Subject: Robot vacuum and mop with a self-emptying dock

Hello,

We sell household appliances to families with pets and hard floors. They want floors swept, vacuumed and wiped daily, and to touch the dirt once a week at most. Please design a robot vacuum and mop with a dock that charges it and empties its bin. We plan 50,000 sets a year, as a middle-priced product.

The robot has to pass under furniture with 110 mm of clear height and between chair legs 400 mm apart. It works in dark rooms, crosses door bars of 8 mm, travels at 0.25 m/s or more and must not fall down stairs. Its main brush should sweep at least 130 mm, and it should also reach dirt 30 mm outside its own rim. We want 4,000 Pa of suction, 300 ml of dirt, 270 ml of water, an hour at full power, and a recharge within 8 hours. People carry it upstairs, so 4 kg at most. The boxed set should stay under 8.5 kg.

With the robot out, the dock may take 300 mm of wall, 220 mm of depth including the bend of its cord, and 360 mm of height. It must store seven full bins. It runs from a 230 V household socket (CEE 7) and is rated at 850 W. The set has to pass IEC 60335 for household appliances.

Owners must be able to clear wound-up hair and to change filters without tools.

Our plant moulds plastics, presses sheet metal and runs assembly and test lines. Around us are suppliers of castings, turned and headed parts, springs, rubber, foam, glass, motors, batteries, circuit boards and packaging.

Regards,
Product management, floor care

**Design reasoning**

## What the floor and the cupboard ask

I budget 3.2 kg for the robot, or 31 N. About 12 N rests on each drive wheel and 7 N on the caster. The hard cases are a door bar, a wheel that hangs over an edge, and a bump at full speed. In the dock the hard cases are mains voltage next to dust and exhaust air, and a 220 mm depth that leaves no floor for a ramp.

Dark rooms rule out a camera as the main sense. A bought lidar scanner sees without light, but it needs a turret. With the deck at 80 mm, the turret ends at 98 mm, which leaves 12 mm under the furniture.

## Packing a 350 mm disc

The roller lies just behind the wheel axis, the bin and tank fill the rear, and the battery sits behind the front caster. The pack has eight 18650 cells in two layers, 134 x 38 x 38 mm. In one layer it would measure about 146 x 67 mm. Starting behind the caster's socket, it would then run some 15 mm into the 62 mm blower.

The air goes through roller mouth, bin, filters, a duct over the roller, the blower, and out by the left vent. The blower is a bought 35 W unit rated at 4,000 Pa.

## Wheels that follow the floor

A motor standing beside each wheel on its axis would reach in to about x = 75 mm. The roller tray ends at 92 mm on one side and its belt cover at 96 mm on the other, so the brush would shrink from 153 mm to about 115 mm, below the 130 mm asked. I therefore put the motor at the pivot of a swinging arm, 54 mm ahead of the axle, and make the arm the gear case.

Three spur stages give 44/12 x 48/12 x 45/12 = 55. At 4,500 rpm the 70 mm tyre turns at 82 rpm, or 0.30 m/s. A 3 W motor gives 6.4 mN m, or 0.35 N m through the gears. I rate the wheel at half of that, 0.18 N m, for losses and heat. That is 5.1 N of thrust per wheel.

A tension spring pulls the arm down. Stretched 15.4 mm at about 1.15 N/mm, it gives 18 N at 21 mm above the pivot, so 18 x 21 / 54 = 7 N at the tyre. The 12 N load keeps the arm on its upper stop until thrust passes (12 - 7) x 54 / 44, about 6 N. This is above the rated thrust only if the tray's skids and the cloth leave at least 7 + 5.1 x 44 / 54 = 11.2 N on each tyre, which must be measured. The wheel can drop 25 mm, and a microswitch reports it.

The axle is headed steel, ground to 7.97 mm, in a sintered bush 8 mm long. The 12 N load and a peak thrust of 0.6 N m / 35 mm = 17 N make 21 N at the tyre. This acts 7.5 mm from the middle of the bush. Even if the bush carries it alone, its edge sees 0.3 + 1.9 = 2.2 MPa, which sintered bronze bears. The axle's tail also runs in the arm's cover, with 0.1 mm of play all round.

## Door bars and bumps

The front of the caster's bowl is a 32 degree ramp. With friction of 0.3, lifting the caster's 7 N over it takes 8 N, against 10.3 N from both wheels. A tyre then needs 12 N x 22.3 mm = 0.27 N m to climb 8 mm. That is within the 0.6 N m peak, but above the rated torque, and it asks for a grip of 22 / 27 = 0.8 at the bar's edge. The wheels meet a straight bar before the roller guard does. The side brush's hub meets it earlier still, and hangs only about 2.5 mm above the floor; the mop plate hangs at 4 mm. With upright edges both would catch on the bar, so each has a slope in front: 27 degrees up to 8.4 mm on the hub, 30 degrees up to 8.6 mm on the plate. If the hub carries the front alone, 7 x 133 / 110 = 8.5 N rest on it, and lifting it takes 8.1 N. The plate carries (31 x 103 - 2 x 7 x 133) / 207 = 6.4 N, as the wheels' springs still bear 7 N each, and takes 6.8 N. Stiff arms on the side brush would hang at 4.6 mm, with no height for a slope under the belly, so its tufts start at the hub and bend. That leaves them 55 mm of free length. Whether hub, plate and cloth get over the bar, and whether such long tufts sweep well, has to be tested.

The bumper floats 4 mm. Two levers cut light barriers after 1.5 mm. The remaining 2.5 mm last only 8 ms at full speed, so the infrared sensor behind the front window has to slow the robot first. Four cliff sensors look down along the front rim.

## Sweeping, and getting the hair out

The roller's blades reach 0.8 mm below a hard floor's surface, and its tufts 0.3 to 1 mm. Its tray pivots ahead of it and rides on two skids, so the brush depth doesn't depend on the wheels. A rubber bellows keeps the throat shut as the tray moves. A 12 W motor at 5,200 rpm drives the roller at 1,300 rpm through a toothed belt on pulleys of 10 and 40 teeth.

The side brush turns at 7,900 / 49.3 = 160 rpm. Its hub stands 144 mm from the centre and its tufts reach 72 mm, which is 41 mm beyond the rim.

For wiping, a small pump feeds three drip holes over a cloth under the bin. The floor squeezes the cloth by 1 mm.

The guard opens with two latches, and the roller then tilts out of its loose drive square. The caster pulls out past an O-ring. The bin leaves by a finger latch, and magnets hold its filter frame under the lid.

## A tower instead of a ramp

The robot stays on the floor and backs against a foam-edged mouth and two sprung charging pins. Three infrared beams guide it. A ramp would need floor in front of the dock, which the 220 mm depth doesn't give.

Bag and turbine could stand side by side only with a narrower bag. The bag chamber is 205 mm wide and the turbine housing 112 mm, so together they need 317 mm before any outer wall, against 300 mm. I stack them, which also lets the air drop from the bag straight into the motor: electronics up to 48 mm, turbine from 57 mm, bag from 166 mm, lid at 320 mm. The shell is then 270 x 179 mm.

The 850 W motor draws 850 / 230 = 3.7 A and has a thermal cut-out. A reed switch under the lid interlocks it. The control board and the power supply lie under a screwed cover, out of the exhaust.

## Materials and tools for 50,000 sets

This volume pays for injection moulds, so nearly every shaped piece is moulded. The robot's shells and frames are ABS with mostly 2 mm walls, and the dock's are flame-retardant ABS. Moulding asks for draft on deep walls and cored screw holes; side openings need slides in the mould.

The wheel train's gears alternate between acetal and nylon, so that unlike plastics run together. Tyres are moulded over their wheels, and blades over the roller core. Shafts are cold headed, contacts are brass, and flat foam and rubber pieces are die cut. Motors, lidar, blower, pump, battery, pleated filter and bag are bought.

## Wiring and the order of building

Leads run over the chassis to plugs at the main board's edges, with slack at the arms and the tray. Each side's sensors share one branched loom.

Wheel arms, roller module, bin and brush drive are built aside. The chassis takes cliff sensors and floor contacts from below, and the other sensors, drives, tray, arms, blower, duct, board and lidar from above. The bin slides in before the shell closes over it. Bumper, battery and bottom cover follow, then caster, roller, guard, side brush and mop. The battery can be replaced once the bin, the side brush and the cover's eight screws are out.

The dock's base is wired in the open. The tower is lowered onto it, and its leads are plugged through the front opening before the insert closes it.

## Check against the brief

- **Robot size:** met, 98 mm high, or 106 mm with the taller dust chamber, and 350 mm across, against 110 mm and 400 mm. The side brush's soft tufts stand out further.
- **Dock size:** width and height met with the lid shut, 270 x 320 mm; the open lid reaches about 480 mm, and the buyer has to be asked whether it may. From the front panel to the end of the cord's sleeve the depth is about 198 mm. Whether the cord turns in the 22 mm left is to be tested.
- **Mass:** 3.2 kg for the robot and 7.5 kg for the set are within 4 kg and 8.5 kg as budgets, but box and packing aren't designed yet and must stay under the last 1 kg; to be weighed.
- **Speed:** met by calculation, 0.30 m/s against 0.25 m/s.
- **Brush width and reach:** met, 153 mm and 41 mm against 130 mm and 30 mm.
- **Suction:** 4,000 Pa is the blower's rating; at the floor, to be tested.
- **Run time:** to be tested. 75 Wh / 65 W gives 69 minutes if every unit draws its rated watts (blower 35, brushes 14, wheels 6, electronics 10), but motor losses could take it below the hour. An hour allows 75 W, so the 20 W of brushes and wheels, being shaft power, asks for 67% efficiency. If the motors fall short, the pack needs cells of higher capacity.
- **Recharge:** met by calculation. 5.2 Ah at 1 A takes 5.2 hours plus the final taper, against 8 hours.
- **Water:** not shown. The tank holds 270 ml brim full, with nothing to spare for trapped air or moulding tolerance, so it must grow along with the dust chamber.
- **Dirt:** missed. The chamber is 118 x 67 x 38 mm, or 300 ml, but the filter basket takes about 55 ml of it, and the basket's rim seal and the inlet flap about 7 ml more. It must be 62 ml / (118 x 67 mm) = 8 mm taller, which raises the robot to 106 mm and leaves 4 mm under the furniture; the dock's charging pins must rise with the bin's contacts.
- **Seven bins:** met by volume. The bag has about 2.7 l inside, against 2.1 l.
- **Touching dirt once a week:** met for dust, by the bag. It isn't shown for the mop cloth, which the dock doesn't wash; whether one cloth wipes well daily for a week must be tested, and if it doesn't, the dock has to wash it.
- **Cleaning without tools:** met for the roller, the caster, the bin's filters and the filter under the bag. The side brush and the drive wheels need a screwdriver, and the dock's exhaust filter is glued inside the turbine housing, so there it is missed. The side brush must snap on, the exhaust filter must sit in a frame that pulls out of the dock's back with live parts still out of reach, and a way to clear the wheels by hand has to be worked out.
- **Door bars:** to be tested. The slopes of the side brush's hub and the mop plate begin at 8.4 and 8.6 mm, above the 8 mm bar, and take 8.1 and 6.8 N of the 10.3 N of thrust.
- **Dark rooms, stairs, IEC 60335:** to be tested.
- **Mains:** 230 V and CEE 7 are met. Motor and 19 V supply together take 850 + 19 x 1.2 = 873 W plus losses, about 3% over the rating. IEC 60335-1 allows a motor-operated appliance of this size 15%; to be measured.
- **Price level:** not costed.

Some weak spots remain. Above about 6 N of thrust the arms leave their stops and lift the robot. At a door bar's edge they are on the verge of it, as the tyre's 12 N then act only 54 - 22.3 = 31.7 mm from the pivot and just balance the spring's 7 N at 54 mm, so weaker wheel springs must be worked out. The dock lid, forced past its open stop, may yield at about 17 N; this is an estimate still to be tested, and if it proves right the hinge must be strengthened. Four two-way plugs on the main board are of the same type and not keyed against each other. They must be coded before release; until then their wiring must be checked before first power, and so must the dock's. A swap in the dock could keep the turbine running with the lid open. The three mains plugs on its board are therefore bought with coding ribs, a different set for each socket. The lid's lead connector has three ways with the middle one empty, which makes it 2.5 mm too wide for the charging pins' two-way socket. Their plug, forced into the lid's socket, would reach only one live way and leave the turbine off. The model below doesn't yet have the taller dust chamber and tank, the weaker wheel springs, the snap-on side brush, the exhaust filter's frame or a way to clear the wheels by hand, and all of them hold up its release. The warp of the large mouldings is also still to be measured.

design.py (build123d, millimetres) builds the pieces and their assembly, and ends with product, the parts list, where each made piece names the folder of its shop programs. Its other words: bodies: what moves as one, the first standing still; joins: how the copies of a body hold; joints: a tree, each at 0 in the pose drawn; stops: copies that meet at the end of a range; couples: gears, screws, belts and cables; followers: pushed along until they touch; springs: their two ends; cables: drawn only; order: each copy with the way it comes from, and how far; show: about six seconds of the product at work; slings: cloth or cord fast to two bodies; bends: pressed aside as the other moves; limbs: a latch, tab or flap that bends as part of its piece; yearly: how many are made in a year; spec: the ratings, loads, sizes and flows of such a product; drives: what moves each axis; tools: tool points with their payload. Part 1 of 5:

FILE: design.py
"""Robot vacuum and mop with a self-emptying dock.

The robot's centre stands on the origin. It drives toward -y, so its right hand is -x, and it is backed onto the dock at +y.
Shells and frames are built about the robot's centre; pieces that turn or repeat are built about their own axis.
"""

from functools import cache
from math import acos, asin, atan2, cos, degrees, hypot, pi, radians, sin, sqrt, tan

from build123d import *


# ---------------------------------------------------------------- mouldings and screws
WALL, DOCK_WALL = 2, 3.3
DRAFT, RIB_DRAFT, DEEP_DRAFT = 1, 0.7, 0.6
BIG_PILOT, BIG_CLEAR, BIG_BOSS = 2.3, 3.2, 6.4  # ST2.9 thread-forming screws
SMALL_PILOT, SMALL_CLEAR, SMALL_BOSS = 1.75, 2.5, 4.8  # ST2.2 thread-forming screws
PRESS, GRIP = 0.03, 0.06  # interference of pins in ABS, and of knurled shafts in acetal
CRUSH, PINCH = 0.2, 0.22  # interference of crush ribs; how far a contact's leg springs
SIDES = (1, -1)  # left, right

# ---------------------------------------------------------------- the robot's skin
BAND_R, FOOT_R, SHOULDER_R, GLASS_R, RING_R = 175, 174, 172.6, 144, 145
BELLY_Z, BELLY_R, SKIRT_Z, BAND_Z, SHOULDER_Z, TOP_Z, HEIGHT = 10, 148, 20, 30, 75, 80, 98
GLASS_T, DECK_Z, LEDGE_Z, LEDGE_R = 2, 76, 74, 150
GAP_Y, GAP_ANGLE, GAP = 7, 28, 7  # the slanted gaps between bumper and shell
BUMPER_Z, BUMPER_R, BUMPER_TRAVEL, BUMPER_SWAY, BAND_ANGLE = 18, 148.5, 4, 2, 72
FRONT_WINDOW, FRONT_WINDOW_Z = (50, 26, 8), 54
SIDE_WINDOW, SIDE_WINDOW_Y, SIDE_WINDOW_Z = (18, 35, 8.9), -35, 50
VENT_Y, VENT_Z, VENT_SLOT, VENT_PITCH, VENT_COUNT = 40, 29, (5.5, 1.8), (8, 4), (8, 9)
TURRET_Y, TURRET_D, CAP_D, CAP_T, COLLAR_Z, TURRET_EAVE_Z, TURRET_POST_R = -14, 74, 65, 0.6, 83, 91.5, 33.5
KEY_Y, KEY_SIZE, KEY_CORNER, KEY_PITCH = -101, 32, 11, 13

# ---------------------------------------------------------------- chassis
FLOOR_Z, FLOOR_TOP, RIM_R, RIM_TOP, HORN_R = 20, 22, 161, 64, 171.3
TOWER_TOP = 62
SHELL_SCREWS = [(s * x, y) for x, y in ((33, -138), (80, -66), (146, 66), (118, 102)) for s in SIDES]
COVER_SCREWS = [(75, -104, 13.5), (-75, -104, 13.5), (60, -1, 13.5), (-67, -14, 13.5), (108, 90, 13.5), (-108, 90, 13.5), (150, 48, 16.5), (-150, 48, 16.5)]
BATTERY, BATTERY_Y, POCKET_TOP = (134, 38, 38), -87, 54  # 4S2P pack of 18650 cells
CONNECTOR_X, CONNECTOR, LEAD_HOLE_X, LEAD_HOLE = (90, 98, 115), (9.9, 5.3), 122, (9, 14)  # a mated Micro-Fit 3.0 pair lies under the floor, beside the pack; either end passes the hole
STRIP_Z, STRIP_R, STRIP_SCREW_R, STRIP_ANGLES = 17.7, (165, 171.6), 169.2, (-86, -58, -29, 0, 29, 58, 86)
LIP_R = 162.8  # the belly's chamfer runs out behind the heads of the strip's screws
GUIDE_POST, END_TAB = (80, -129), (157, -6)
LEVER_PIVOT, LEVER_NOSE, LEVER_Z, LEVER_SPRING_X, LEVER_SEAT_Y = (47, -141), (24, -12.5), 33.2, 66, -121
BUMP_SENSOR = (44, -113, 28)  # the flag cuts the beam after 1.5 mm of the bumper's travel
CLIFF_R, CLIFF_ANGLES, CLIFF_EAR = 154, (-69, -15.5, 15.5, 69), 15.5
PAD_AT, PAD_SIZE, CONTACT_T, CONTACT_LEG, CONTACT_HOLE = (42, -123), (22, 15), 0.4, (4, 7), (1.2, 5.4)
FRONT_SENSOR, WALL_SENSOR, REAR_SENSOR = (12, -148, 47), (-153, -22, 38), (112, 116.5, 44)
EYE_SLOT, JACK, LOOM_HOLE = (16, 10), (4.6, 2.4, 2.5), 8  # the eyes look 40 degrees inward; each sensor has a socket, and the loom's plugs pass the floor
SPEAKER_R, SPEAKER_ANGLE, SPEAKER_D = 161.8, 163, 28  # behind the right vent
BOARD_Y, BOARD_Z, BOARD_SIZE, BOARD_T = -95, 58, (124, 70), 1.6
BOARD_HOLES = [(-24, -21), (24, -21), (-44, 19), (44, 19)]
MAIN_PLUGS = {"battery": (55.5, 12), "speaker": (-29, -30), "left sensors": (57, -17), "side brush": (-57, 12), "right sensors": (-57, -17), "left wheel": (51, 30), "right wheel": (-51, 30),
              "roller": (-33, 30), "lidar": (-12, 30), "bin": (8, 30), "blower": (29, 30), "floor contacts": (42, -30), "front sensor": (20, -30), "keys": (-42, -30)}
KEY_BOARD, KEY_BOARD_Z, KEY_SWITCH, KEY_BOARD_HOLES = (58, 40), 69.4, 5.1, [(-24, 0), (24, 0)]
LIDAR_Z, LIDAR_POSTS = 58, [(x, y) for x in (-18, 18) for y in (-38, -3)]
BLOWER_AT, BLOWER_D, BLOWER_Z, BLOWER_TOP = (57, -27), 62, 30, 52
DUCT_Z, DUCT_TOP, DUCT_MOUTH, DUCT_END, DUCT_SCREWS = 54, 72, (-2, 60), 77.6, [(84, -52), (33, -55)]
BLOWER_MOUTH, MOUTH_AT = (14, 18), (BLOWER_AT[0] + 22, BLOWER_AT[1] + BLOWER_D / 2 - 2, (BLOWER_Z + BLOWER_TOP) / 2)
ELBOW_X, ELBOW_Y, EXHAUST_X, EXHAUST_Y, EXHAUST_R, CURTAIN_AT = (66, 88.6), (5, 25), 100.5, (47.5, 71), 170, (131, 53)  # from the blower to the left vent

# ---------------------------------------------------------------- wheel modules
WHEEL_D, TYRE_W, TRACK, AXLE_Y, AXLE_Z, RIM_D, TREADS = 70, 20, 232, 6, 35, 62, 24
WHEEL_STAGES = [(0.5, 12, 44), (0.6, 12, 48), (0.8, 12, 45)]  # module, pinion, wheel
GEAR_SHIFT, BACKLASH = 0.3, 0.14
GEAR_X = [sum(m * (a + b) / 2 for m, a, b in WHEEL_STAGES[:k]) for k in (1, 2, 3)]
ARM_L, ARM_X, ARM_DEPTH, ARM_NOSE_R, ARM_TAIL_R, ARM_DROP = GEAR_X[2], 127.5, 12, 15.2, 21.4, 29
PIVOT_Z = 44
ARM_TILT = degrees(asin((PIVOT_Z - AXLE_Z) / ARM_L))
PIVOT_Y = AXLE_Y - ARM_L * cos(radians(ARM_TILT))
ARM_SCREWS = [(-9.6, 0), (ARM_L + 18, 15), (ARM_L + 18, -15)]
ARM_LUG, LUG_D, SPRING_X, SPRING_POST_Y = (-8.4, 19.9), 4.7, 133.2, 39
WELL_X, WELL_Y, HOOD_TOP = (104, 144.5), (-64.5, 45), 73.5
HOOD_SCREWS = [(131, -72.3), (152.3, 4), (114, 53)]
DROP_SWITCH_Y, LEVER_REACH, CAM_R, CAM_ANGLES = -31, 8.5, 17.6, (60, 90, 100)  # the cam holds the switch for 17 mm of the wheel's 25; it changes over at 21
ENCODER_D, ENCODER_BORE, ENCODER_PLUG, MOTOR_TAGS, TAG_HOLE = 26, 3.2, (0, -8.4), [(-9, 0), (9, 0)], 1.6
BUSH, AXLE_D, AXLE_HEX, KNURL_D, TAIL_D, PIN_BORE = (8, 12, 8), 7.97, 6, 7, 6, 2.15  # ISO 2795 sintered bush on a ground steel journal
AXLE_END, AXLE_TAP, AXLE_DRILL = -15, 8, 10
WHEEL_CAN, ROLLER_CAN, BRUSH_CAN = (24.4, 30.8), (27.7, 38), (32, 19.5)  # motor sizes 370, 385 and 500
MOTOR_HOLES, MOTOR_BOSS, ROLLER_HOLES, ROLLER_BOSS = 17, (6.4, 1.7), 16, (10, 2.6)  # faces of sizes 370 and 500, and of size 385

# ---------------------------------------------------------------- caster and side brush
CASTER_Y, CASTER_R, CASTER_TRAIL, CASTER_ROLLER, CASTER_TOP, CASTER_ROOF = -135, 21.5, 8, (22, 22), 25.5, 31
CASTER_LOW, CASTER_RAMP = 3.5, (-3, 32)  # the bowl's front is a ramp, which leads a sill from the belly's chamfer to the roller
CASTER_JOURNAL, CASTER_SOCKET, CASTER_RING, RING_ROOM = 7, CASTER_ROOF + 8, (4, 2), 2.7  # the O-ring pops out over the socket, so that the caster pulls out for cleaning
BRUSH_AT, BRUSH_ANGLE, BRUSH_REACH, BRUSH_HUB, BRUSH_Z = (-106, -98), 26 * 360 / 44, 72, 17, 6.8  # the tufts start at the hub: stiff arms would catch on a door bar
BRUSH_STAGE = WHEEL_STAGES[0]  # three equal stages round a square
BRUSH_CENTRES = [(BRUSH_AT[0] + i * GEAR_X[0], BRUSH_AT[1] + j * GEAR_X[0]) for i, j in ((0, 0), (0, 1), (1, 1), (1, 0))]
BRUSH_GEAR_Z, BRUSH_CASE_TOP, BRUSH_CASE_SCREWS = (22.2, 25.8), 37.4, [(-123, -79), (-100, -116)]

# ---------------------------------------------------------------- roller module
ROLLER_Y, ROLLER_Z, ROLLER_R, ROLLER_X, CORE_R, CHEVRON = 32, 19, 19.8, (-78.5, 86), 11.4, 50
ROLLER_PHASE = -45
TRAY_X, TRAY_Z, TRAY_BACK, TRAY_DECK, TROUGH_R, TRAY_PIVOT_Y, TRAY_LIFT, TRAY_SINK = (-82, 90), 3.5, 71.4, 16, 20.5, -24, 5, 2
TRAY_SCREWS, PEG_REST = [(30, 44), (57.5, 10.5)], (64, FLOOR_TOP + 2.62)  # the pegs lie on the chassis only when the tray has sunk
THROAT, THROAT_END, BELLOWS_WALL, BELLOWS_FOLD = (24, 26, 42), 59.5, 1.1, 2.4  # half width, sill, roof
ROLLER_MOTOR, BELT_PITCH, PULLEY_TEETH, BELT_X = (-5.5, 38), 2, (10, 40), -85.6  # 136-2GT-6 belt
SQUARE, SQUARE_PLAY, ROLLER_TILT = 5.6, 0.5, 9.5  # the drive square is short and loose, so that the roller tilts out of it
BELT_COVER_SCREWS = [(19, 44.5), (-8, 20.5)]
GUARD_X, GUARD_Y, MOUTH_Y, GUARD_WIRES, GUARD_LATCHES, GUARD_HOOKS = 101, (5, 75), (14, 49), (-24.5, 33), (-45, 54), (-40, 48)
SKID_X, SKID_Y, PANEL_SEAMS = ((-98, -84), (91, 98)), (12, 22, 44, 54), (-81.5, 88.7)
TUFT_X, TUFT_D, BRISTLE_D, TUFT_DEPTH = [-64, -53, -42, -31, -18, -7, 4, 15, 26, 40, 52, 64, 76], 2.5, 2.2, 3.3

# ---------------------------------------------------------------- bin, tank and mop
BAY_X, BAY_Y, BIN_X, BIN_Y, BIN_RIM, BIN_TOP, BIN_CAP_X = 94, 75, 93.5, 80, 60, 72, 96.5
DUST_X, DUST_Y, PORT, PORT_Z, FLAP_STUDS, TUNNEL = 59, (82.6, 150), (42, 15), 33.5, [(-15, 45.5), (15, 45.5)], (27, 23.5, 50)
BIN_HINGE, BIN_LID_OPEN, FILTER, FILTER_Y, FILTER_Z, FILTER_MAGNETS = (83.6, 63), 92, (80, 44), 118, 46, [(-50, 118), (50, 118)]
BIN_SCREWS = [(s * x, y) for x, y in ((86, 95), (78, 139)) for s in SIDES]
PUMP_AT, FILLER_AT, BREATHER_AT, DRIP_Y, DRIP_X = (-72, 107), (80, 116), (-81, 125), 111, (-70, 0, 70)
HEEL_RIB_R, HEEL_X, HEEL_Y, HEEL_SEAT, HEEL_SCREWS, HEEL_HEAD_Z = 169.3, (42, 30), (145, 174), 1.2, [(32, 157), (-32, 157)], 12.6
BEAD = (0.8, 0.5)  # the weld bead of the tank: width and height
LATCH_Y, LATCH_TRAVEL, LATCH_FLOOR, CATCH_Y, LATCH_PLAN, FINGER_X = 157.7, 2.5, 54.2, 160, (25, 8), 11  # the finger's room is 22 wide and 14 high
CHARGE_X, CHARGE_Z, CHARGE_SIZE, BIN_PLUG_X = 42, 66, (22, 8), 81
MOP_RAMP = (8, 30)  # depth and angle of the slope that takes the plate over a door bar
MOP_Z, MOP_CLIP_X, MOP_CLIP_Y, MOP_PEGS, MOP_PEG_L = 4, 55, 152, [(-40, 92), (40, 92)], 7.5  # the long pegs keep the plate's front from sagging
MOP_SPRING_X, MOP_SPRING_T, CLOTH_T = (30, 38, 68), 2.2, 5  # root, free length and thumb tab; the cloth's pile is squeezed by 1 between floor and plate

# ---------------------------------------------------------------- dock
DOCK_X, DOCK_FRONT, DOCK_BACK, FRONT_BOW, BACK_BOW, FRONT_CORNER, BACK_CORNER = 135, 168, 347, 340, 1200, 22, 17
FEET_Z, BASE_TOP, WAIST_Z, SHELL_TOP, RIM_Z, DOCK_HEIGHT = 3, 9, 154, 303, 308, 320
PANEL_X, PANEL_Z, PANEL_CORNER, PANEL_PEGS = 120.5, (132, 299), 28, [(x, z) for x in (-80, 80) for z in (185, 275)]
INSERT_X, INSERT_SILL, INSERT_NECK, INSERT_TOP, SCOOP_R, SCOOP_Y = 118, 22, 84, 150.5, 196, -1
BEACON_WINDOW, BEACON_Z, BEACON_BOARD, BEACON_Y, BEACON_HOLES, BEACON_PLUG = (80, 26, 2), 94, (104, 24), 203, [(-47, 0), (47, 0)], (-32, -6)
PANE_T, EMITTER_X, EMITTER_Z, LAMP_X, MIDDLE_SLIT, SIDE_SLIT = 1.5, 16, -2, 27, 1.2, 7.5  # a middle beam of 15 degrees, and a fan to each side of it
CONTACT_BAR, NOZZLE, NOZZLE_R, DUCT_AXIS_Z, HOLDER_Y = (53, 57, 75), (33, 18, 55), 177, 36, 192
INSERT_SCREWS, INSERT_FOOT, PIN_TRAVEL = [(50, 194.4), (-50, 194.4)], 9.75, 3
DOCK_SCREWS, POST_D, POST_TOP = [(-116, 326), (116, 326), (-118, 276), (118, 218)], 20, 141
RISER_X, RISER_Y, RISER_W, RISER_WALL, RISER_SCREWS, INLET_Z = -100.3, 240, 38, 2.6, [(-40, 215), (-75, 215)], 255
RISER_FOOT = DUCT_AXIS_Z - RISER_W / 2 + 0.45
CHAMBER_X, CHAMBER_Y, CHAMBER_Z, CHAMBER_WALL = (-79, 126), (194, 324), 166, DOCK_WALL
CHAMBER_SCREWS, CHAMBER_FOOT, COLLAR = [(-62, 206), (100, 204), (-62, 314), (102, 314)], (-36, 262), (48, 54)
TURBINE_AT, TURBINE_D, TURBINE_Z, TURBINE_TOP, HOUSING_Z = (40, 262), 100, 62.3, 162.5, 57
HOUSING_SCREWS = [(TURBINE_AT[0] + 61 * cos(radians(a)), TURBINE_AT[1] + 61 * sin(radians(a))) for a in (30, 150, 210, 330)]
RIM_BACK, GASKET_T, LID_WALL, LID_RIBS = 327.9, 3, 2.5, ((-38, 3, 44, 85), 259)
LID_HINGE, LID_OPEN, KNUCKLE_X, LID_NOTCH, MAGNET_AT = (335, 313.2), 100, (111, 117), (44, 6), (46, 183)
REED_AT = (MAGNET_AT[0] + 7, MAGNET_AT[1])  # the magnet stands over one blade of the reed, so that its field runs through the contact
DOCK_BOARD, DOCK_BOARD_AT, DOCK_BOARD_HOLES = (96, 62), (-52, 298, 14), [(x, y) for x in (-43, 43) for y in (-26, 26)]
DOCK_PLUGS = {"mains": (40, 13), "turbine": (40, -1), "supply in": (40, -15), "supply out": (-13, -26), "pins": (-24, -26), "beacon": (-43, -10), "lid": (-43, 4)}
SUPPLY_PITCH, LID_PITCH = 2.5, 2  # the 19 V inlet is a JST XH 2-way, the lid's plug a JST PH 3-way with its middle way empty; the three mains plugs are coded, each for its own socket
SUPPLY_AT, SUPPLY_HOLES, CORD_AT = (62, 293, 14), [(-35, -20), (35, 20)], (9, 18)
BOX_X, BOX_Y, BOX_Z, BOX_SCREWS, CHANNEL_Y = 105, (261, 337.5), (14, 48), [(110, 301), (-110, 301)], 264.3  # the electronics lie shut away from the exhaust
TURBINE_LEAD_D, TURBINE_LEAD_X, TURBINE_LEAD_AT, LOW_LEADS_X = 4, 15, (0, -41), -98  # H05VVH2-F, sheathed
INLINE_Z, TURBINE_LINK, TURBINE_LINK_AT, LEAD_LINK, LEAD_LINKS = 9.5, (14, 10, 17, 10), (60, 217), (7, 5.5, 14, 8), [(-90, 206), (-100, 206)]  # width, height, socket, plug
LID_LINK = (9.5, *LEAD_LINK[1:])  # three ways, the middle one empty: it doesn't fit the charging pins' socket
CORD_D, CLAMP_Y, CORD_BITE, CLAMP_TOOTH, CORD_NOTCH, PLUG_D = 6, 328, 0.6, 1.4, (12, 16), 37
CLAMP_SCREWS, CLAMP_Z = [(CORD_AT[0] + s * 7, CLAMP_Y) for s in SIDES], CORD_AT[1] + CORD_D / 2
PLUG_AT = (150, 420, PLUG_D / 2)
FEET = [(s * 100, y) for s in SIDES for y in (210, 328)]


# ================================================================ sketches
def outline(*corners):
    """A polygon; a corner given as (u, v, radius) is rounded."""
    points, edges, ends = [Vector(*c[:2]) for c in corners], [], []
    for k, corner in enumerate(corners):
        here = points[k]
        if len(corner) < 3:
            ends.append((here, here))
            continue
        back, ahead = (points[k - 1] - here).normalized(), (points[(k + 1) % len(points)] - here).normalized()
        half = radians(back.get_angle(ahead)) / 2
        ends.append((here + back * (corner[2] / tan(half)), here + ahead * (corner[2] / tan(half))))
        edges.append(Edge.make_three_point_arc(ends[k][0], here + (back + ahead).normalized() * corner[2] * (1 / sin(half) - 1), ends[k][1]))
    edges += [Edge.make_line(ends[k - 1][1], ends[k][0]) for k in range(len(ends)) if (ends[k - 1][1] - ends[k][0]).length > 1e-6]
    face = Face(Wire(edges))
    return face if face.normal_at().Z > 0 else -face


def rect(u0, u1, v0, v1, r=0):
    return outline(*[(u, v, r) if r else (u, v) for u, v in ((u0, v0), (u1, v0), (u1, v1), (u0, v1))])


def centred(w, h, r=0, at=(0, 0)):
    return rect(at[0] - w / 2, at[0] + w / 2, at[1] - h / 2, at[1] + h / 2, r)


def disc(d, at=(0, 0)):
    return Face(Wire.make_circle(d / 2, Plane(origin=(at[0], at[1], 0))))


def discs(d, places):
    return [disc(d, at) for at in places]


def polar(r, angle, at=(0, 0)):
    return at[0] + r * cos(radians(angle)), at[1] + r * sin(radians(angle))


def pair(x, *rest):
    """A place on the left, and its twin on the right."""
    return [(s * x, *rest) for s in SIDES]


def link(a, ra, b, rb):
    """The outline of a taut band round two circles."""
    way, spread = degrees(atan2(b[1] - a[1], b[0] - a[0])), degrees(acos((ra - rb) / hypot(b[0] - a[0], b[1] - a[1])))
    near, far = [polar(ra, way + t, a) for t in (spread, 180, -spread)], [polar(rb, way + t, b) for t in (-spread, 0, spread)]
    return Face(Wire([Edge.make_three_point_arc(*near), Edge.make_line(near[2], far[0]), Edge.make_three_point_arc(*far), Edge.make_line(far[2], near[0])]))


def rounded(sketch, r):
    face = sketch.faces()[0]
    return face.fillet_2d(r, face.vertices())


def double_d(d, flats):
    return disc(d) & centred(d + 2, flats)


def hexagon(flats):
    return outline(*[polar(flats / sqrt(3), 60 * k) for k in range(6)])


def gear(module, teeth, shift, phase=0):
    """A 20 degree involute spur gear; at phase 0 a tooth points along +x."""
    pitch, angle = module * teeth / 2, radians(20)
    base, tip, root = pitch * cos(angle), pitch + module * (1 + shift), pitch - module * (1.25 - shift)
    thick = module * (pi / 2 + 2 * shift * tan(angle) - BACKLASH / 2)

    def half(r):
        roll = acos(min(base / r, 1))
        return degrees(thick / (2 * pitch) + tan(angle) - angle - tan(roll) + roll)

    low, edges = max(base, root), []
    for k in range(teeth):
        mid, step = 360 * (k + phase) / teeth, 360 / teeth
        rise, fall = ([polar(r, mid + s * half(r)) for r in (low, (low + tip) / 2, tip)] for s in (-1, 1))
        edges += [Edge.make_three_point_arc(*rise), Edge.make_line(rise[2], fall[2]), Edge.make_three_point_arc(*fall[::-1])]
        after = polar(low, mid + step - half(low))
        edges.append(Edge.make_three_point_arc(fall[0], polar(root, mid + step / 2), after) if root < base else Edge.make_line(fall[0], after))
    return Face(Wire(edges))


# ================================================================ features
PLANES = {"Z": Plane.XY, "X": Plane.YZ, "Y": Plane.XZ}


def prisms(sketch, start, end, draft=DRAFT, along="Z"):
    """Extrudes sketches from start to end along an axis; the sides lean in by the draft. Along X a sketch is (y, z), along Y (x, z)."""
    sign = -1 if along == "Y" else 1
    base = PLANES[along].offset(sign * start)
    way, solids = base.z_dir * sign * (1 if end > start else -1), []
    for face in [f for s in (sketch if isinstance(sketch, list) else [sketch]) for f in s.faces()]:
        solid = Solid.extrude(face.moved(base.location), way * abs(end - start))
        if draft:
            solid = solid.draft([f for f in solid.faces() if abs(f.normal_at().dot(way)) < 0.5], Plane(base.origin, z_dir=way), draft)
        solids.append(solid)
    return solids


def prism(*args, **words):
    return prisms(*args, **words)[0]


def pad(*args, **words):
    add(prisms(*args, **words))


def pocket(*args, **words):
    add(prisms(*args, **words), mode=Mode.SUBTRACT)


def pierce(sketch, start, end, along="Z"):
    """Openings in thin walls and holes for pins and screws, which need no draft."""
    pocket(sketch, start, end, 0, along)


def pilots(d, places, mouth, end, along="Z"):
    """Cored holes for thread-forming screws."""
    pocket(discs(d + 0.08, places), mouth, end, 0.55, along)


def seat(d, at, mouth, floor, along="Z"):
    """The seat of a bush or bearing: a drafted bore with six straight crush ribs, which begin behind a lead-in.
    The ribs centre it and keep it from turning; a shoulder and the next piece on its shaft shut it in."""
    pocket(disc(d + 0.36, at), mouth, floor, RIB_DRAFT, along)
    ribs = [(rect(0, d / 2 + 0.5, -0.8, 0.8) - disc(d - CRUSH)).rotate(Axis.Z, 60 * k + 15).translate((*at, 0)) for k in range(6)]
    pad(ribs, floor, mouth + (-0.6 if mouth > floor else 0.6), 0, along)


def turned(*corners, at=(0, 0)):
    """Revolves an (r, z) outline about the upright axis through a place."""
    return Solid.revolve(outline(*corners).moved(Plane.XZ.location), 360, Axis.Z).rotate(Axis.Z, 97).translate((at[0], at[1], 0))


def remove(*solids):
    add(list(solids), mode=Mode.SUBTRACT)


def keep(solid):
    add(solid, mode=Mode.INTERSECT)


# ================================================================ the robot's skin
def wall_r(z, inset=0):
    """The radius of the robot's side at a height."""
    return FOOT_R + (SHOULDER_R - FOOT_R) * (z - SKIRT_Z) / (SHOULDER_Z - SKIRT_Z) - inset


def ring_z(r, inset=0):
    """The height of the sloping top ring at a radius."""
    return TOP_Z + (SHOULDER_Z - TOP_Z) * (r - RING_R) / (SHOULDER_R - RING_R) - inset


def drum(inner_r, low, inset=0):
    """The robot's side and top ring, from a radius outward."""
    edge = SHOULDER_R - inset
    return turned((inner_r, low), (wall_r(low, inset), low), (wall_r(ring_z(edge, inset), inset), ring_z(edge, inset), max(1.5 - inset, 0.6)), (inner_r, ring_z(inner_r, inset)))


def side_cone(inset=0):
    """The robot's side, carried on above its top."""
    return turned((0, 0), (wall_r(0, inset), 0), (wall_r(HEIGHT, inset), HEIGHT), (0, HEIGHT))


def half_plan(shift, way):
    """All that lies behind (way 1) or ahead of (way -1) the slanted gaps."""
    knee, far = GAP_Y + shift - 16 * tan(radians(GAP_ANGLE)), GAP_Y + shift + 44 * tan(radians(GAP_ANGLE))
    return outline((-190, far), (-130, knee), (130, knee), (190, far), (190, way * 190), (-190, way * 190))


def dish(inset=0):
    """The flat belly and its chamfer."""
    slope = (SKIRT_Z - BELLY_Z) / (172 - BELLY_R)
    return turned((0, BELLY_Z + inset), (BELLY_R - inset / 5, BELLY_Z + inset), (BELLY_R - inset / 5 + (SKIRT_Z + 1 - BELLY_Z - inset) / slope, SKIRT_Z + 1), (0, SKIRT_Z + 1))


def vent_slots():
    (columns, rows), (step_y, step_z) = VENT_COUNT, VENT_PITCH
    return [centred(*VENT_SLOT, at=(VENT_Y + step_y * (i + j % 2 / 2), VENT_Z + step_z * j)) for j in range(rows) for i in range(columns - j % 2)]


def shell_body(inset=0):
    return drum(RING_R - 20 * inset, SKIRT_Z - inset, inset) & prism(half_plan(inset - 0.9, 1), SKIRT_Z - 1, TOP_Z + 1)


TURRET_POSTS = [polar(TURRET_POST_R, a, (0, TURRET_Y)) for a in (0, 90, 180, 270)]
KEY_SCREWS = [(x, KEY_Y + y) for x, y in KEY_BOARD_HOLES]


@cache
def make_upper_shell():
    with BuildPart() as part:
        add(shell_body())
        remove(drum(RING_R - 5, SKIRT_Z - 1, WALL) & prism(half_plan(1.6, 1), SKIRT_Z - 2, TOP_Z + 1, 2))
        pocket(disc(2 * RIM_R + 7), SKIRT_Z - 1, LEDGE_Z)
        # the deck under the glass, and the ledge that the bumper slides over
        add(turned((0, DECK_Z), (GLASS_R - 2.5, DECK_Z), (GLASS_R - 2.4, LEDGE_Z), (LEDGE_R, LEDGE_Z), (LEDGE_R, DECK_Z), (GLASS_R - 0.4, DECK_Z), (GLASS_R - 0.5, TOP_Z - GLASS_T), (0, TOP_Z - GLASS_T)))
        pad((disc(2 * LEDGE_R) - disc(2 * GLASS_R - 3)) & half_plan(1, 1), DECK_Z - 0.5, TOP_Z - GLASS_T, 0)
        pad(disc(TURRET_D + 2, (0, TURRET_Y)), TOP_Z - GLASS_T, COLLAR_Z, 6)
        pocket(disc(TURRET_D - 1.6, (0, TURRET_Y)), DECK_Z, COLLAR_Z - WALL, 6)
        # the bin's opening, guide ribs and catch
        pocket(rect(-BIN_CAP_X - 1.3, BIN_CAP_X + 1.3, 120, 190), SKIRT_Z - 1, BIN_TOP + 0.5)
        pad([centred(1.6, 30, at=(x, 97)) for x in (-71, 71)], DECK_Z + 0.5, BIN_TOP + 0.4)
        pad(rect(DUCT_MOUTH[0] + 5, DUCT_MOUTH[1] - 5, BAY_Y - 4, BAY_Y - 2.4), DECK_Z + 0.5, DUCT_TOP)
        pad([centred(10, 1.6, at=at) for at in pair(BIN_PLUG_X, BAY_Y + 1)], DECK_Z + 0.5, BIN_TOP - 1)
        pad(rect(-14, 14, CATCH_Y, CATCH_Y + 1.8), DECK_Z, BIN_TOP + 0.5, 0)
        pad(discs(BIG_BOSS, SHELL_SCREWS[:4]), DECK_Z + 0.5, TOWER_TOP)
        for at in SHELL_SCREWS[4:]:
            pad(disc(BIG_BOSS, at), ring_z(hypot(*at), 1.2), TOWER_TOP)
        pad(discs(SMALL_BOSS, KEY_SCREWS), DECK_Z + 0.5, KEY_BOARD_Z + BOARD_T)
        pilots(BIG_PILOT, SHELL_SCREWS, TOWER_TOP, LEDGE_Z)
        pilots(SMALL_PILOT, KEY_SCREWS, KEY_BOARD_Z + BOARD_T, DECK_Z + 0.8)
        pierce([disc(60, (0, TURRET_Y)), centred(KEY_SIZE + 0.4, KEY_SIZE + 0.4, KEY_CORNER + 0.2, (0, KEY_Y))] + discs(SMALL_CLEAR, TURRET_POSTS), DECK_Z - 1, COLLAR_Z + 1)
        for side in SIDES:
            remove(*vent_cutters(side))
        pocket(eye_slots(), 150, 122, DRAFT, "Y")  # docking eyes
    return part.part


def eye_slots():
    return [centred(*EYE_SLOT, 3, at) for at in pair(REAR_SENSOR[0] + 3.6 - EYE_SLOT[0] / 2, REAR_SENSOR[2] + 8)]


def vent_cutters(side):
    """Each slot reaches just through the wall where it stands."""
    reach = lambda slot: sqrt((FOOT_R - 5) ** 2 - slot.bounding_box().max.X ** 2)
    return [prism(slot, side * reach(slot), side * 180, 0, "X") for slot in vent_slots()]


def bumper_drum(inset=0):
    return drum(BUMPER_R + inset, BUMPER_Z - inset, inset) & prism(half_plan(0.9 - GAP - inset, -1), BUMPER_Z - 1, TOP_Z + 1)


def bumper_body():
    band = turned((FOOT_R - 1, BUMPER_Z), (BAND_R, BUMPER_Z), (BAND_R - 0.25, BAND_Z - 0.6), (FOOT_R - 1, BAND_Z + 0.3))
    wedge = outline((0, 0), polar(200, -90 - BAND_ANGLE), (-200, -200), (200, -200), polar(200, -90 + BAND_ANGLE))
    return bumper_drum() + (band & prism(wedge, BUMPER_Z - 1, BAND_Z + 1))


STRIP_SCREWS = [polar(STRIP_SCREW_R, a - 90) for a in STRIP_ANGLES]


def front_opening(grow=0):
    return centred(FRONT_WINDOW[0] + 2 * grow, FRONT_WINDOW[1] + 2 * grow, FRONT_WINDOW[2] + grow, (0, FRONT_WINDOW_Z))


def side_opening(grow=0):
    return centred(SIDE_WINDOW[0] + 2 * grow, SIDE_WINDOW[1] + 2 * grow, SIDE_WINDOW[2] + grow, (SIDE_WINDOW_Y, SIDE_WINDOW_Z))


@cache
def make_bumper():
    with BuildPart() as part:
        add(bumper_body())
        remove(drum(BUMPER_R - 5, BUMPER_Z - 1, WALL))
        columns = [link(at, 2.5, polar(BAND_R + 1, a - 90), 2.5) for at, a in zip(STRIP_SCREWS, STRIP_ANGLES)]
        add([column & drum(BUMPER_R, BUMPER_Z, 1) for column in prisms(columns, TOP_Z, STRIP_Z + WALL, 0.55)])
        pilots(SMALL_PILOT, STRIP_SCREWS, STRIP_Z + WALL, STRIP_Z + 10)
        pocket(front_opening(0.3), -180, -165, 2, "Y")
        pocket(side_opening(0.3), -176, -163.5, 2, "X")
    return part.part


def lens(opening, start, along):
    """A pane that lies behind the bumper's wall, with a field that locates it in its opening."""
    shell = lambda outer, inner: drum(100, BUMPER_Z, outer) - drum(90, BUMPER_Z - 1, inner)
    return [shell(WALL, WALL + 1.3) & prism(opening(1.8), start, start + 25, 0, along), shell(WALL - 0.5, WALL + 1) & prism(opening(-0.3), start + 25, start, 0.5, along)]


@cache
def make_front_window():
    with BuildPart() as part:
        add(lens(front_opening, -180, "Y"))
        pocket([centred(6.8, 4, at=(0, FRONT_WINDOW_Z + s * (FRONT_WINDOW[1] / 2 + 1.8))) for s in SIDES], -165, -180, DRAFT, "Y")  # clears the middle screw's column
    return part.part


@cache
def make_side_window():
    with BuildPart() as part:
        add(lens(side_opening, -180, "X"))
    return part.part


@cache
def make_bumper_strip():
    """Keeps the bumper on. Its V-shaped slots lie on two posts of the chassis: they centre it, and turn a push from the side into travel."""
    apex, ends = (0, -0.15), pair(BUMPER_SWAY, 0.15 - BUMPER_TRAVEL)
    slot = link(apex, 3.15, ends[0], 3.15) + link(apex, 3.15, ends[1], 3.15) + link(ends[0], 3.15, ends[1], 3.15)
    with BuildPart() as part:
        pad((disc(2 * STRIP_R[1]) - disc(2 * STRIP_R[0])) & rect(-180, 180, -180, 2), STRIP_Z, STRIP_Z + WALL, 0)
        tabs = [centred(18, 36, 3, (x, y - 9)) for x, y in pair(*GUIDE_POST)] + [centred(22, 14, 3, (x + 5 * x / abs(x), y)) for x, y in pair(*END_TAB)]
        pad([tab & disc(2 * STRIP_R[1] - 2) for tab in tabs], STRIP_Z, STRIP_Z + WALL, 0)
        pierce([slot.translate(at) for at in pair(*GUIDE_POST)] + discs(SMALL_CLEAR, STRIP_SCREWS), STRIP_Z, STRIP_Z + WALL)
    return part.part


@cache
def make_top_glass():
    with BuildPart() as part:
        add(turned((0, 0), (GLASS_R, 0), (GLASS_R, GLASS_T - 0.6), (GLASS_R - 0.6, GLASS_T), (0, GLASS_T)))
        pierce([disc(TURRET_D + 4, (0, TURRET_Y)), centred(KEY_SIZE + 1.2, KEY_SIZE + 1.2, KEY_CORNER + 0.6, (0, KEY_Y))], 0, GLASS_T)
    return part.part


@cache
def make_turret_guard():
    r, top = TURRET_D / 2, HEIGHT - 0.2
    with BuildPart() as part:
        add(turned((0, top - 2.2), (r - 3.4, top - 2.2), (r - 2, top - 3.6), (r - 1.9, TURRET_EAVE_Z), (r, TURRET_EAVE_Z), (r - 0.15, top - 2, 1), (r - 3, top, 1), (CAP_D / 2 + 0.2, top), (CAP_D / 2 + 0.2, HEIGHT - CAP_T), (0, HEIGHT - CAP_T)))
        posts = [polar(TURRET_POST_R, a) for a in (0, 90, 180, 270)]
        pad(discs(SMALL_BOSS + 0.2, posts), top - 1.8, COLLAR_Z)
        pilots(SMALL_PILOT, posts, COLLAR_Z, COLLAR_Z + 7)
    return part.part


@cache
def make_turret_cap():
    with BuildPart() as part:
        pad(disc(CAP_D), 0, CAP_T, 0)
    return part.part


@cache
def make_key_pad():
    """A silicone pad: its flange lies under the deck, and each key has a stud over a switch."""
    keys = [(0, s * KEY_PITCH / 2) for s in SIDES]
    with BuildPart() as part:
        pad(centred(KEY_SIZE + 5, KEY_SIZE + 5, KEY_CORNER + 2.5), DECK_Z, KEY_BOARD_Z + BOARD_T)
        pad(centred(KEY_SIZE, KEY_SIZE, KEY_CORNER), DECK_Z, TOP_Z + 0.4)
        chamfer(part.edges().group_by(Axis.Z)[-1], 0.5)
        pocket(centred(KEY_SIZE + 1.6, KEY_SIZE + 1.6, KEY_CORNER + 0.8), KEY_BOARD_Z + BOARD_T, DECK_Z - 1.2)
        pocket(centred(KEY_SIZE - 3, KEY_SIZE - 3, KEY_CORNER - 1.5), DECK_Z - 1.5, TOP_Z - 1.6)
        pad(discs(4, keys), TOP_Z - 1.5, KEY_BOARD_Z + BOARD_T + KEY_SWITCH + 0.3)
        pierce(discs(7, keys), TOP_Z + 0.15, TOP_Z + 1)
        pierce(disc(2), DECK_Z, TOP_Z + 1)  # the Wi-Fi lamp shines through
    return part.part


def cliff_place(angle):
    """A cliff sensor hangs under the floor, along the rim, with its ear toward the rear."""
    return Rot(0, 0, angle) * Pos(0, -CLIFF_R, FLOOR_Z) * Rot(0, 0, 0 if angle > 0 else 180)


def spot(place, *point):
    """Where a point of a placed piece lies."""
    return tuple(round(v, 3) for v in (place * Pos(*point)).position)


@cache
def make_bottom_cover():
    seats = [(x, y) for x, y, z in COVER_SCREWS]
    with BuildPart() as part:
        add(dish() - dish(WALL))
        keep(prism(disc(2 * FOOT_R) & half_plan(1, 1), 0, SKIRT_Z, 0) + prism(disc(2 * LIP_R), 0, STRIP_Z - 0.3, 0))
        for x, y, z in COVER_SCREWS:
            add(prism(disc(10.6, (x, y)), BELLY_Z + 1, z + WALL) & dish(0.5))
            pocket(disc(6.8, (x, y)), BELLY_Z - 1, z)
        # rests for the bumper strip, and ribs under the battery
        rests = [centred(2, 8, at=(x, y + 4)) for x, y in pair(END_TAB[0] - 2, END_TAB[1])] + [centred(15, 2, at=at) for at in pair(*GUIDE_POST)]
        add([rest & dish(0.5) for rest in prisms(rests, BELLY_Z + 1, STRIP_Z - 0.2)])
        pad([centred(1.4, 34, at=(x, BATTERY_Y)) for x in (-50, -17, 17, 50)], BELLY_Z + 1, 13, 0)
        # type plate field, the fields round the floor contacts, and the ring round the side brush
        pierce(rect(-50, 50, -65, -24, 4), BELLY_Z - 1, BELLY_Z + 0.4)
        pierce([centred(33, 36, 3, (x, y - 6)) & disc(2 * BELLY_R - 3) for x, y in pair(*PAD_AT)], BELLY_Z - 1, BELLY_Z + 0.5)
        pierce((disc(72, (-96, -88)) & disc(2 * BELLY_R - 3)) - disc(48, (-101, -93)), BELLY_Z - 1, BELLY_Z + 0.5)
        openings = [rect(*sorted((s * (WELL_X[0] - 3), s * 145)), -42, 47, 2) for s in SIDES] + [rect(-102.5, 102.5, 3.5, 78.6), rect(-BAY_X, BAY_X, 70, 190)]
        openings += [disc(2 * CASTER_R + 3, (0, CASTER_Y)), disc(18, BRUSH_AT)] + [centred(29, 19, 3, at) for at in pair(*PAD_AT)]
        openings += [centred(23, 8, 3.5).moved(Pos(0, 0, -FLOOR_Z) * cliff_place(a)) for a in CLIFF_ANGLES]
        pierce(openings + discs(BIG_CLEAR, seats), BELLY_Z - 1, SKIRT_Z + 1)
    return part.part


# ================================================================ chassis and what stands on it
def well_plan(side=1, inset=0):
    x0, x1 = sorted(side * x for x in WELL_X)
    return rect(x0 + inset, x1 - inset, WELL_Y[0] + inset, WELL_Y[1] - inset, 1.5 - inset)


def well_journals():
    """Half of each bearing is in the chassis, half in the wheel's hood: the arm's sleeve and trunnion, and the roller tray's pin."""
    return [(disc(28.7, (PIVOT_Y, PIVOT_Z)), WELL_X[0]), (disc(5.3, (TRAY_PIVOT_Y, PIVOT_Z)), WELL_X[0]), (disc(8.3, (PIVOT_Y, PIVOT_Z)), WELL_X[1])]


def battery_plan(grow=0):
    return centred(BATTERY[0] + 5 + 2 * grow, BATTERY[1] + 2 + 2 * grow, 2 + grow, (0, BATTERY_Y))


def inlet_window():
    return rect(-THROAT[0], THROAT[0], THROAT[1], THROAT[2] + 2, 3)


BOARD_SCREWS = [(x, BOARD_Y + y) for x, y in BOARD_HOLES]
CLIFF_SCREWS = [spot(cliff_place(a), CLIFF_EAR, 0, 0)[:2] for a in CLIFF_ANGLES]
BOTH_HOOD_SCREWS = [at for x, y in HOOD_SCREWS for at in pair(x, y)]
CABLE_HOLES = pair(94, -64) + pair(26, -151.5)


def contact_slits():
    """They taper, so that only the tips of a floor contact's legs are sprung apart."""
    slits = [centred(1.6, 6.4, at=(x + s * (PAD_SIZE[0] / 2 - CONTACT_T + 0.7), y)) for x, y in pair(*PAD_AT) for s in SIDES]
    return prisms(slits, BELLY_Z, BELLY_Z + 6.7, degrees(atan2(PINCH + 0.1, 6.6)))

@cache
def make_chassis():
    caster, root = (0, CASTER_Y), FLOOR_TOP - 1
    rear = disc(2 * HORN_R) & rect(-180, 180, 27, 180)
    with BuildPart() as part:
        pad(disc(2 * RIM_R) + rear, FLOOR_Z, FLOOR_TOP, 0)
        tray_opening = rect(-102, 102, 4, 58) + rect(-95, 95, 50, BAY_Y + 5) + rect(-102, -76, -14, 10)
        pierce([tray_opening, rect(-BAY_X, BAY_X, BAY_Y, 190)], FLOOR_Z, FLOOR_TOP)
        # rim, wheel wells, bin bay, battery pocket and caster socket
        rim = (disc(2 * RIM_R) - disc(2 * RIM_R - 5)) & rect(-180, 180, -180, 32)
        pad(rim - rect(-21, 21, -180, 0), FLOOR_TOP, RIM_TOP, RIB_DRAFT)
        pocket([rect(*sorted((s * 61, s * 80)), -170, -130) for s in SIDES], RIM_TOP + 1, LEVER_Z - 5)
        pocket(rect(-170, -150, -46, -25), RIM_TOP + 1, WALL_SENSOR[2] - 2)
        pocket([rect(*sorted((s * 137, s * 165)), -74, -52) for s in SIDES], RIM_TOP + 1, PIVOT_Z - 1)
        pad([well_plan(s, -2.25) for s in SIDES], FLOOR_Z, PIVOT_Z, DEEP_DRAFT)
        pocket([well_plan(s) for s in SIDES], PIVOT_Z, FLOOR_Z, DEEP_DRAFT)
        remove(*[prism(hole, s * (x - 3), s * (x + 3), 0, "X") for hole, x in well_journals() for s in SIDES])
        pad(rect(-BAY_X - 2.4, BAY_X + 2.4, BAY_Y - 0.3, BAY_Y + 2.4), FLOOR_Z, BIN_TOP, 0.55)
        pad([rect(*sorted((s * BAY_X, s * (BAY_X + 2.4))), BAY_Y + 1, 142) for s in SIDES], FLOOR_Z, BIN_RIM - 0.1, 0.55)
        pocket(rect(DUCT_MOUTH[0] - 0.7, DUCT_MOUTH[1] + 0.7, BAY_Y - 3, BAY_Y + 5), BIN_TOP, DUCT_Z)
        pocket([centred(12.2, 8, at=at) for at in pair(BIN_PLUG_X, BAY_Y + 1)], BIN_TOP, CHARGE_Z - 4, 0.55)
        pierce(inlet_window(), BAY_Y - 1, BAY_Y + 3, "Y")
        pad(battery_plan(WALL), root, POCKET_TOP, DEEP_DRAFT)
        pocket(battery_plan(), FLOOR_Z, POCKET_TOP - WALL, DEEP_DRAFT)
        pad([centred(2.8, 1.6, at=(x, BATTERY_Y + y)) for y in (-10, 10) for x, in pair(BATTERY[0] / 2 + 1.4)], POCKET_TOP - 1, FLOOR_Z + 12, 0.55)
        pad(disc(2 * CASTER_R + 6, caster), root, CASTER_ROOF + WALL)
        pocket(disc(2 * CASTER_R + 2.4, caster), FLOOR_Z, CASTER_ROOF)
        # screw towers, posts and seats above the floor
        pad(discs(11.4, SHELL_SCREWS), root, TOWER_TOP, DEEP_DRAFT)
        pad(discs(11.2, LIDAR_POSTS) + discs(BIG_BOSS + 0.6, BOARD_SCREWS[:2]), root, LIDAR_Z, DEEP_DRAFT)
        pad(discs(BIG_BOSS + 0.6, DUCT_SCREWS), root, DUCT_Z, DEEP_DRAFT)
        pad(discs(BIG_BOSS, BOTH_HOOD_SCREWS), root, PIVOT_Z, DEEP_DRAFT)
        uprights = [(SMALL_BOSS + 0.8, BOARD_SCREWS[2:], POCKET_TOP - 1, BOARD_Z), (CASTER_JOURNAL + 4.4, [caster], CASTER_ROOF + 1, CASTER_SOCKET), (SMALL_BOSS, pair(*FRONT_SENSOR[:2]), CASTER_ROOF + 1, FRONT_SENSOR[2]),
                    (SMALL_BOSS, [WALL_SENSOR[:2]], root, WALL_SENSOR[2]), (SMALL_BOSS + 0.4, pair(*REAR_SENSOR[:2]), root, REAR_SENSOR[2]), (SMALL_BOSS + 1, pair(*BUMP_SENSOR[:2]), root, BUMP_SENSOR[2]),
                    (7.6, pair(*LEVER_PIVOT), root, LEVER_Z - 3.2), (4.7, pair(*LEVER_PIVOT), root, LEVER_Z + 3.3), (BIG_BOSS, CLIFF_SCREWS, root, FLOOR_TOP + 3), (4.4, [BRUSH_CENTRES[2]], root, BRUSH_GEAR_Z[1] - 0.2)]
        add([post for d, places, low, high in uprights for post in prisms(discs(d, places), low, high, DEEP_DRAFT)])
        pad(disc(48, BLOWER_AT) - disc(43, BLOWER_AT), root, BLOWER_Z - 3)
        cradle = centred(7, SPEAKER_D + 3.6, at=(SPEAKER_R + 1.7, 0)) - centred(8, SPEAKER_D, at=(SPEAKER_R + 4, 0))
        pad(cradle.rotate(Axis.Z, SPEAKER_ANGLE), FLOOR_TOP, FLOOR_TOP + SPEAKER_D / 2 + 3, RIB_DRAFT)
        pad([centred(4, 1.8, at=(BLOWER_D / 2 + 2.2, 0)).moved(Pos(*BLOWER_AT) * Rot(0, 0, a)) for a in (140, 270, 355)], root, BLOWER_Z + 8, DEEP_DRAFT)
        pad([centred(10.2, 8, at=(x, y - 2)) - centred(6.4, 10, at=(x, y - 5)) for x, y in pair(LEVER_SPRING_X, LEVER_SEAT_Y)], root, LEVER_Z + 4, DEEP_DRAFT)
        pad([centred(7, 1.6, at=(x, y - 4)) for x, y in pair(LEVER_SPRING_X, LEVER_SEAT_Y)], root, LEVER_Z - 3.1, DEEP_DRAFT)
        pad(centred(1.6, 8, at=(BLOWER_AT[0] + BLOWER_D / 2 + 0.85, BLOWER_AT[1] + 14)), root, BLOWER_Z + 1.8, DEEP_DRAFT)  # the mouth's seal turns the blower against this key
        ribs = [rect(x - 0.9, x + 0.9, -66, -6) for x in (-18, 18)] + [rect(-15, 15, y - 0.9, y + 0.9) for y in (-38, -3)]
        ribs += [rect(*sorted((s * (BAY_X + 1), s * x)), y - 0.9, y + 0.9) for s in SIDES for x, y in ((CURTAIN_AT[0] - 1, 84), (120, 111))]
        pad(ribs, root, FLOOR_TOP + 16, DEEP_DRAFT)
        # under the floor
        for x, y, z in COVER_SCREWS:
            add(turned((0, z + WALL), (BIG_BOSS / 2 - 0.1, z + WALL), (BIG_BOSS / 2, FLOOR_Z), (BIG_BOSS / 2, FLOOR_TOP), (BIG_BOSS / 2 - 0.1, z + 11), (0, z + 11), at=(x, y)))
        pad([centred(28.2, 18, 2.5, at) for at in pair(*PAD_AT)], FLOOR_Z, BELLY_Z + 1)
        pocket([centred(25.2, 14.8, 1, at) for at in pair(*PAD_AT)], FLOOR_TOP, BELLY_Z + 2.8)
        pad([centred(2.6, 4.6, at=(x + s * (PAD_SIZE[0] / 2 - 1.2), y)) for x, y in pair(*PAD_AT) for s in SIDES], BELLY_Z + 2.8, BELLY_Z + 6.6)
        hanging = [(discs(6, pair(*GUIDE_POST)), STRIP_Z), ([disc(16, BRUSH_AT)], FLOOR_Z - BUSH[2]), (discs(5, BRUSH_CENTRES[1:3] + BRUSH_CASE_SCREWS), FLOOR_Z - 3)]
        add([boss for shapes, low in hanging for boss in prisms(shapes, FLOOR_Z, low)] + prisms([centred(18, 12, 1, at) for at in pair(*PAD_AT)], BELLY_Z + 1.5, BELLY_Z + 0.6, 0))
        # holes
        remove(*prisms(discs(7.6, SHELL_SCREWS), FLOOR_Z, TOWER_TOP - WALL, DEEP_DRAFT), *prisms(discs(7.6, LIDAR_POSTS), FLOOR_Z, LIDAR_Z - WALL, DEEP_DRAFT),
               *prisms(discs(3.4, BOARD_SCREWS[:2] + DUCT_SCREWS), FLOOR_Z, 43, DEEP_DRAFT), *prisms(discs(3, BOTH_HOOD_SCREWS), FLOOR_Z, 33, DEEP_DRAFT), *prisms(discs(4.2, pair(*LEVER_PIVOT)), FLOOR_Z, LEVER_Z - 5.2))
        cored = [(SMALL_PILOT, BOARD_SCREWS, BOARD_Z, -7), (BIG_PILOT, DUCT_SCREWS, DUCT_Z, -9), (BIG_PILOT, BOTH_HOOD_SCREWS, PIVOT_Z, -9), (SMALL_PILOT, pair(*FRONT_SENSOR[:2]), FRONT_SENSOR[2], -7),
                 (SMALL_PILOT, [WALL_SENSOR[:2]], WALL_SENSOR[2], -7), (SMALL_PILOT, pair(*REAR_SENSOR[:2]), REAR_SENSOR[2], -7), (SMALL_PILOT, pair(*BUMP_SENSOR[:2]), BUMP_SENSOR[2], -6.5),
                 (SMALL_PILOT, pair(*LEVER_PIVOT), LEVER_Z + 3.3, -7.2), (SMALL_PILOT, CLIFF_SCREWS, FLOOR_Z, 6), (SMALL_PILOT, BRUSH_CASE_SCREWS, FLOOR_TOP, -6)]
        cored += [(BIG_PILOT, [(x, y)], z + WALL, 10) for x, y, z in COVER_SCREWS]
        remove(*[hole for d, places, mouth, depth in cored for hole in prisms(discs(d + 0.08, places), mouth, mouth + depth, 0.55)])
        remove(*prisms(discs(BIG_CLEAR, SHELL_SCREWS + LIDAR_POSTS), LIDAR_Z - 3, TOWER_TOP, 0), *prisms(discs(LOOM_HOLE, CABLE_HOLES) + [disc(9, BRUSH_AT)], FLOOR_Z - 0.5, FLOOR_TOP, 0),
               prism(disc(CASTER_JOURNAL + 0.3, caster), CASTER_ROOF, CASTER_SOCKET, 0.55), prism(disc(2 - PRESS, BRUSH_CENTRES[1]), FLOOR_Z - 2, FLOOR_TOP, 0),
               prism(disc(2 - PRESS, BRUSH_CENTRES[2]), FLOOR_Z - 2, BRUSH_GEAR_Z[1], 0), prism(centred(*LEAD_HOLE, 1.5, (LEAD_HOLE_X, BATTERY_Y)), FLOOR_Z, FLOOR_TOP, 0),
               prism(disc(CASTER_JOURNAL + 1.3, caster), CASTER_ROOF, CASTER_ROOF + 1.1, 28), *contact_slits())
        seat(BUSH[1], BRUSH_AT, FLOOR_Z - BUSH[2], FLOOR_Z)
    return part.part


@cache
def make_bumper_lever():
    """Its nose leans on the bumper, and its flag swings into a light barrier. It is turned over for the other side."""
    nose_x, nose_y = LEVER_NOSE
    with BuildPart() as part:
        plan = disc(8.6) + link((0, 0), 1.8, (nose_x, 0), 1.8) + link((nose_x, 0), 1.8, LEVER_NOSE, 1.8) + disc(5, LEVER_NOSE)
        pad(plan, 0, 3, 0)
        pad(plan, 0, -3, 0)
        pad(rect(-1.5, 2.5, 3, 19.5, 1), -0.8, 0.8, 0)
        pad(disc(4, (LEVER_SPRING_X - LEVER_PIVOT[0], 0)), 1, 5, 0, "Y")
        pierce(disc(4.9), -3, 3)
    return part.part


def contact_corner(size):
    return min(3, size[1] / 2 - 2.4)


def contact(size):
    """A face with two legs that pinch the moulding; the wire is soldered to a leg."""
    t, x, (leg_w, leg_l) = CONTACT_T, size[0] / 2, CONTACT_LEG
    with BuildPart() as part:
        pad(centred(size[0] - 4 * t, size[1], contact_corner(size)), 0, t, 0)
        pad(outline((-x, leg_l), (-x, 0, 2 * t), (x, 0, 2 * t), (x, leg_l), (x - t, leg_l), (x - t, t, t), (t - x, t, t), (t - x, leg_l)), -leg_w / 2, leg_w / 2, 0, "Y")
        pierce(disc(CONTACT_HOLE[0], (0, CONTACT_HOLE[1])), -x, x, "X")
    return part.part


@cache
def make_floor_contact():
    return contact(PAD_SIZE)


@cache
def make_rear_contact():
    return contact(CHARGE_SIZE)


def duct_plan(inset=0):
    """The way from the bin to the blower's eye."""
    (x, y), (left, right), r, flank = BLOWER_AT, DUCT_MOUTH, 18 - inset, ELBOW_X[0] + WALL - inset
    return outline((x - r, y - r, r - 0.5), (x + r, y - r, r - 0.5), (x + r, -18 - inset / 5, 12), (flank, -inset / 5, 12), (flank, 46, 30), (right - inset, 64 - inset / 5, 8), (right - inset, DUCT_END + 2 * inset),
                   (left + inset, DUCT_END + 2 * inset), (left + inset, 66 + inset / 3, 8), (x - r, 10 + inset / 3, 30))


def exhaust_plan(inset=0):
    """The way from the blower's mouth, over the roller and behind the wheel, to the vent."""
    left, right, front, (near, far), side = ELBOW_X[0] + inset, EXHAUST_X - inset, ELBOW_Y[0] + inset, EXHAUST_Y, CURTAIN_AT[0] + inset
    way = outline((left, front), (right, front, 10 - inset), (right, near + inset, 2 + inset), (190, near + inset), (190, 125), (side, 125), (side, far - inset, 6 + inset), (left, far - inset, 24 - inset))
    return way & disc(2 * (EXHAUST_R + 2 * inset))


def vent_room(inset=0):
    return rect(CURTAIN_AT[0] + inset, 190, CURTAIN_AT[1] + inset, 125) & disc(2 * (EXHAUST_R + 2 * inset))


def elbow(inset=0):
    """Turns the blower's jet upward; its back clears the roller's tray at full lift."""
    (x0, x1), (y0, y1), top = ELBOW_X, ELBOW_Y, DUCT_Z + WALL * (inset > 0)
    side = outline((y0 - 2, top), (y0 - 2, BLOWER_Z + inset), (y0 + 3 - inset / 2, BLOWER_Z + inset), (y1 + 1 - inset / 2, BLOWER_TOP - 0.8 + inset), (y1 + 1, top))
    return prism(side, x0 - 1, x1 + 1, 0, "X") & prism(rect(x0 + inset, x1 - inset, y0 + inset, y1 - inset), DUCT_Z + WALL, BLOWER_Z - 1, DEEP_DRAFT)


def mouth_window():
    return centred(*BLOWER_MOUTH, 1, MOUTH_AT[::2])


@cache
def make_duct_floor():
    with BuildPart() as part:
        pad([duct_plan(), exhaust_plan(), disc(40, BLOWER_AT)] + [link(at, 3.6, BLOWER_AT, 9) for at in DUCT_SCREWS], DUCT_Z, DUCT_Z + WALL, 0)
        pad((duct_plan(2.1) - duct_plan(3.3)) & rect(0, 100, -60, 60), DUCT_Z + WALL, DUCT_Z + WALL + 1, 0)
        add(elbow())
        pad(vent_room(), DUCT_Z, FLOOR_TOP, DEEP_DRAFT)  # a curtain down to the chassis shuts the room behind the vent
        remove(elbow(WALL), prism(vent_room(WALL), DUCT_Z, FLOOR_TOP, -DEEP_DRAFT))
        pierce(vent_room(WALL), DUCT_Z, DUCT_Z + WALL)
        pierce(mouth_window(), ELBOW_Y[0] - 1, ELBOW_Y[0] + 3, "Y")
        pierce([disc(26, BLOWER_AT)] + discs(BIG_CLEAR, DUCT_SCREWS), DUCT_Z, DUCT_Z + WALL)
    return part.part


@cache
def make_duct_cover():
    with BuildPart() as part:
        pad([duct_plan(), exhaust_plan()], DUCT_Z + WALL, DUCT_TOP)
        pocket([duct_plan(WALL), exhaust_plan(WALL)], DUCT_Z + WALL, DUCT_TOP - WALL)
        pierce(disc(BIG_BOSS + 0.8, SHELL_SCREWS[4]), DUCT_TOP - WALL, DUCT_TOP)
    return part.part


def circuit_board(plan, holes, d, thick=BOARD_T):
    with BuildPart() as part:
        pad(plan, 0, thick, 0)
        pierce(discs(d, holes), 0, thick)
    return part.part


@cache
def make_main_board():
    x, y = MAIN_PLUGS["battery"]
    return circuit_board(centred(*BOARD_SIZE, 3) - disc(3, (x + 2.2, y)), BOARD_HOLES, BIG_CLEAR)  # the peg of a Micro-Fit socket


@cache
def make_key_board():
    return circuit_board(centred(*KEY_BOARD, 3), KEY_BOARD_HOLES, 2.7)
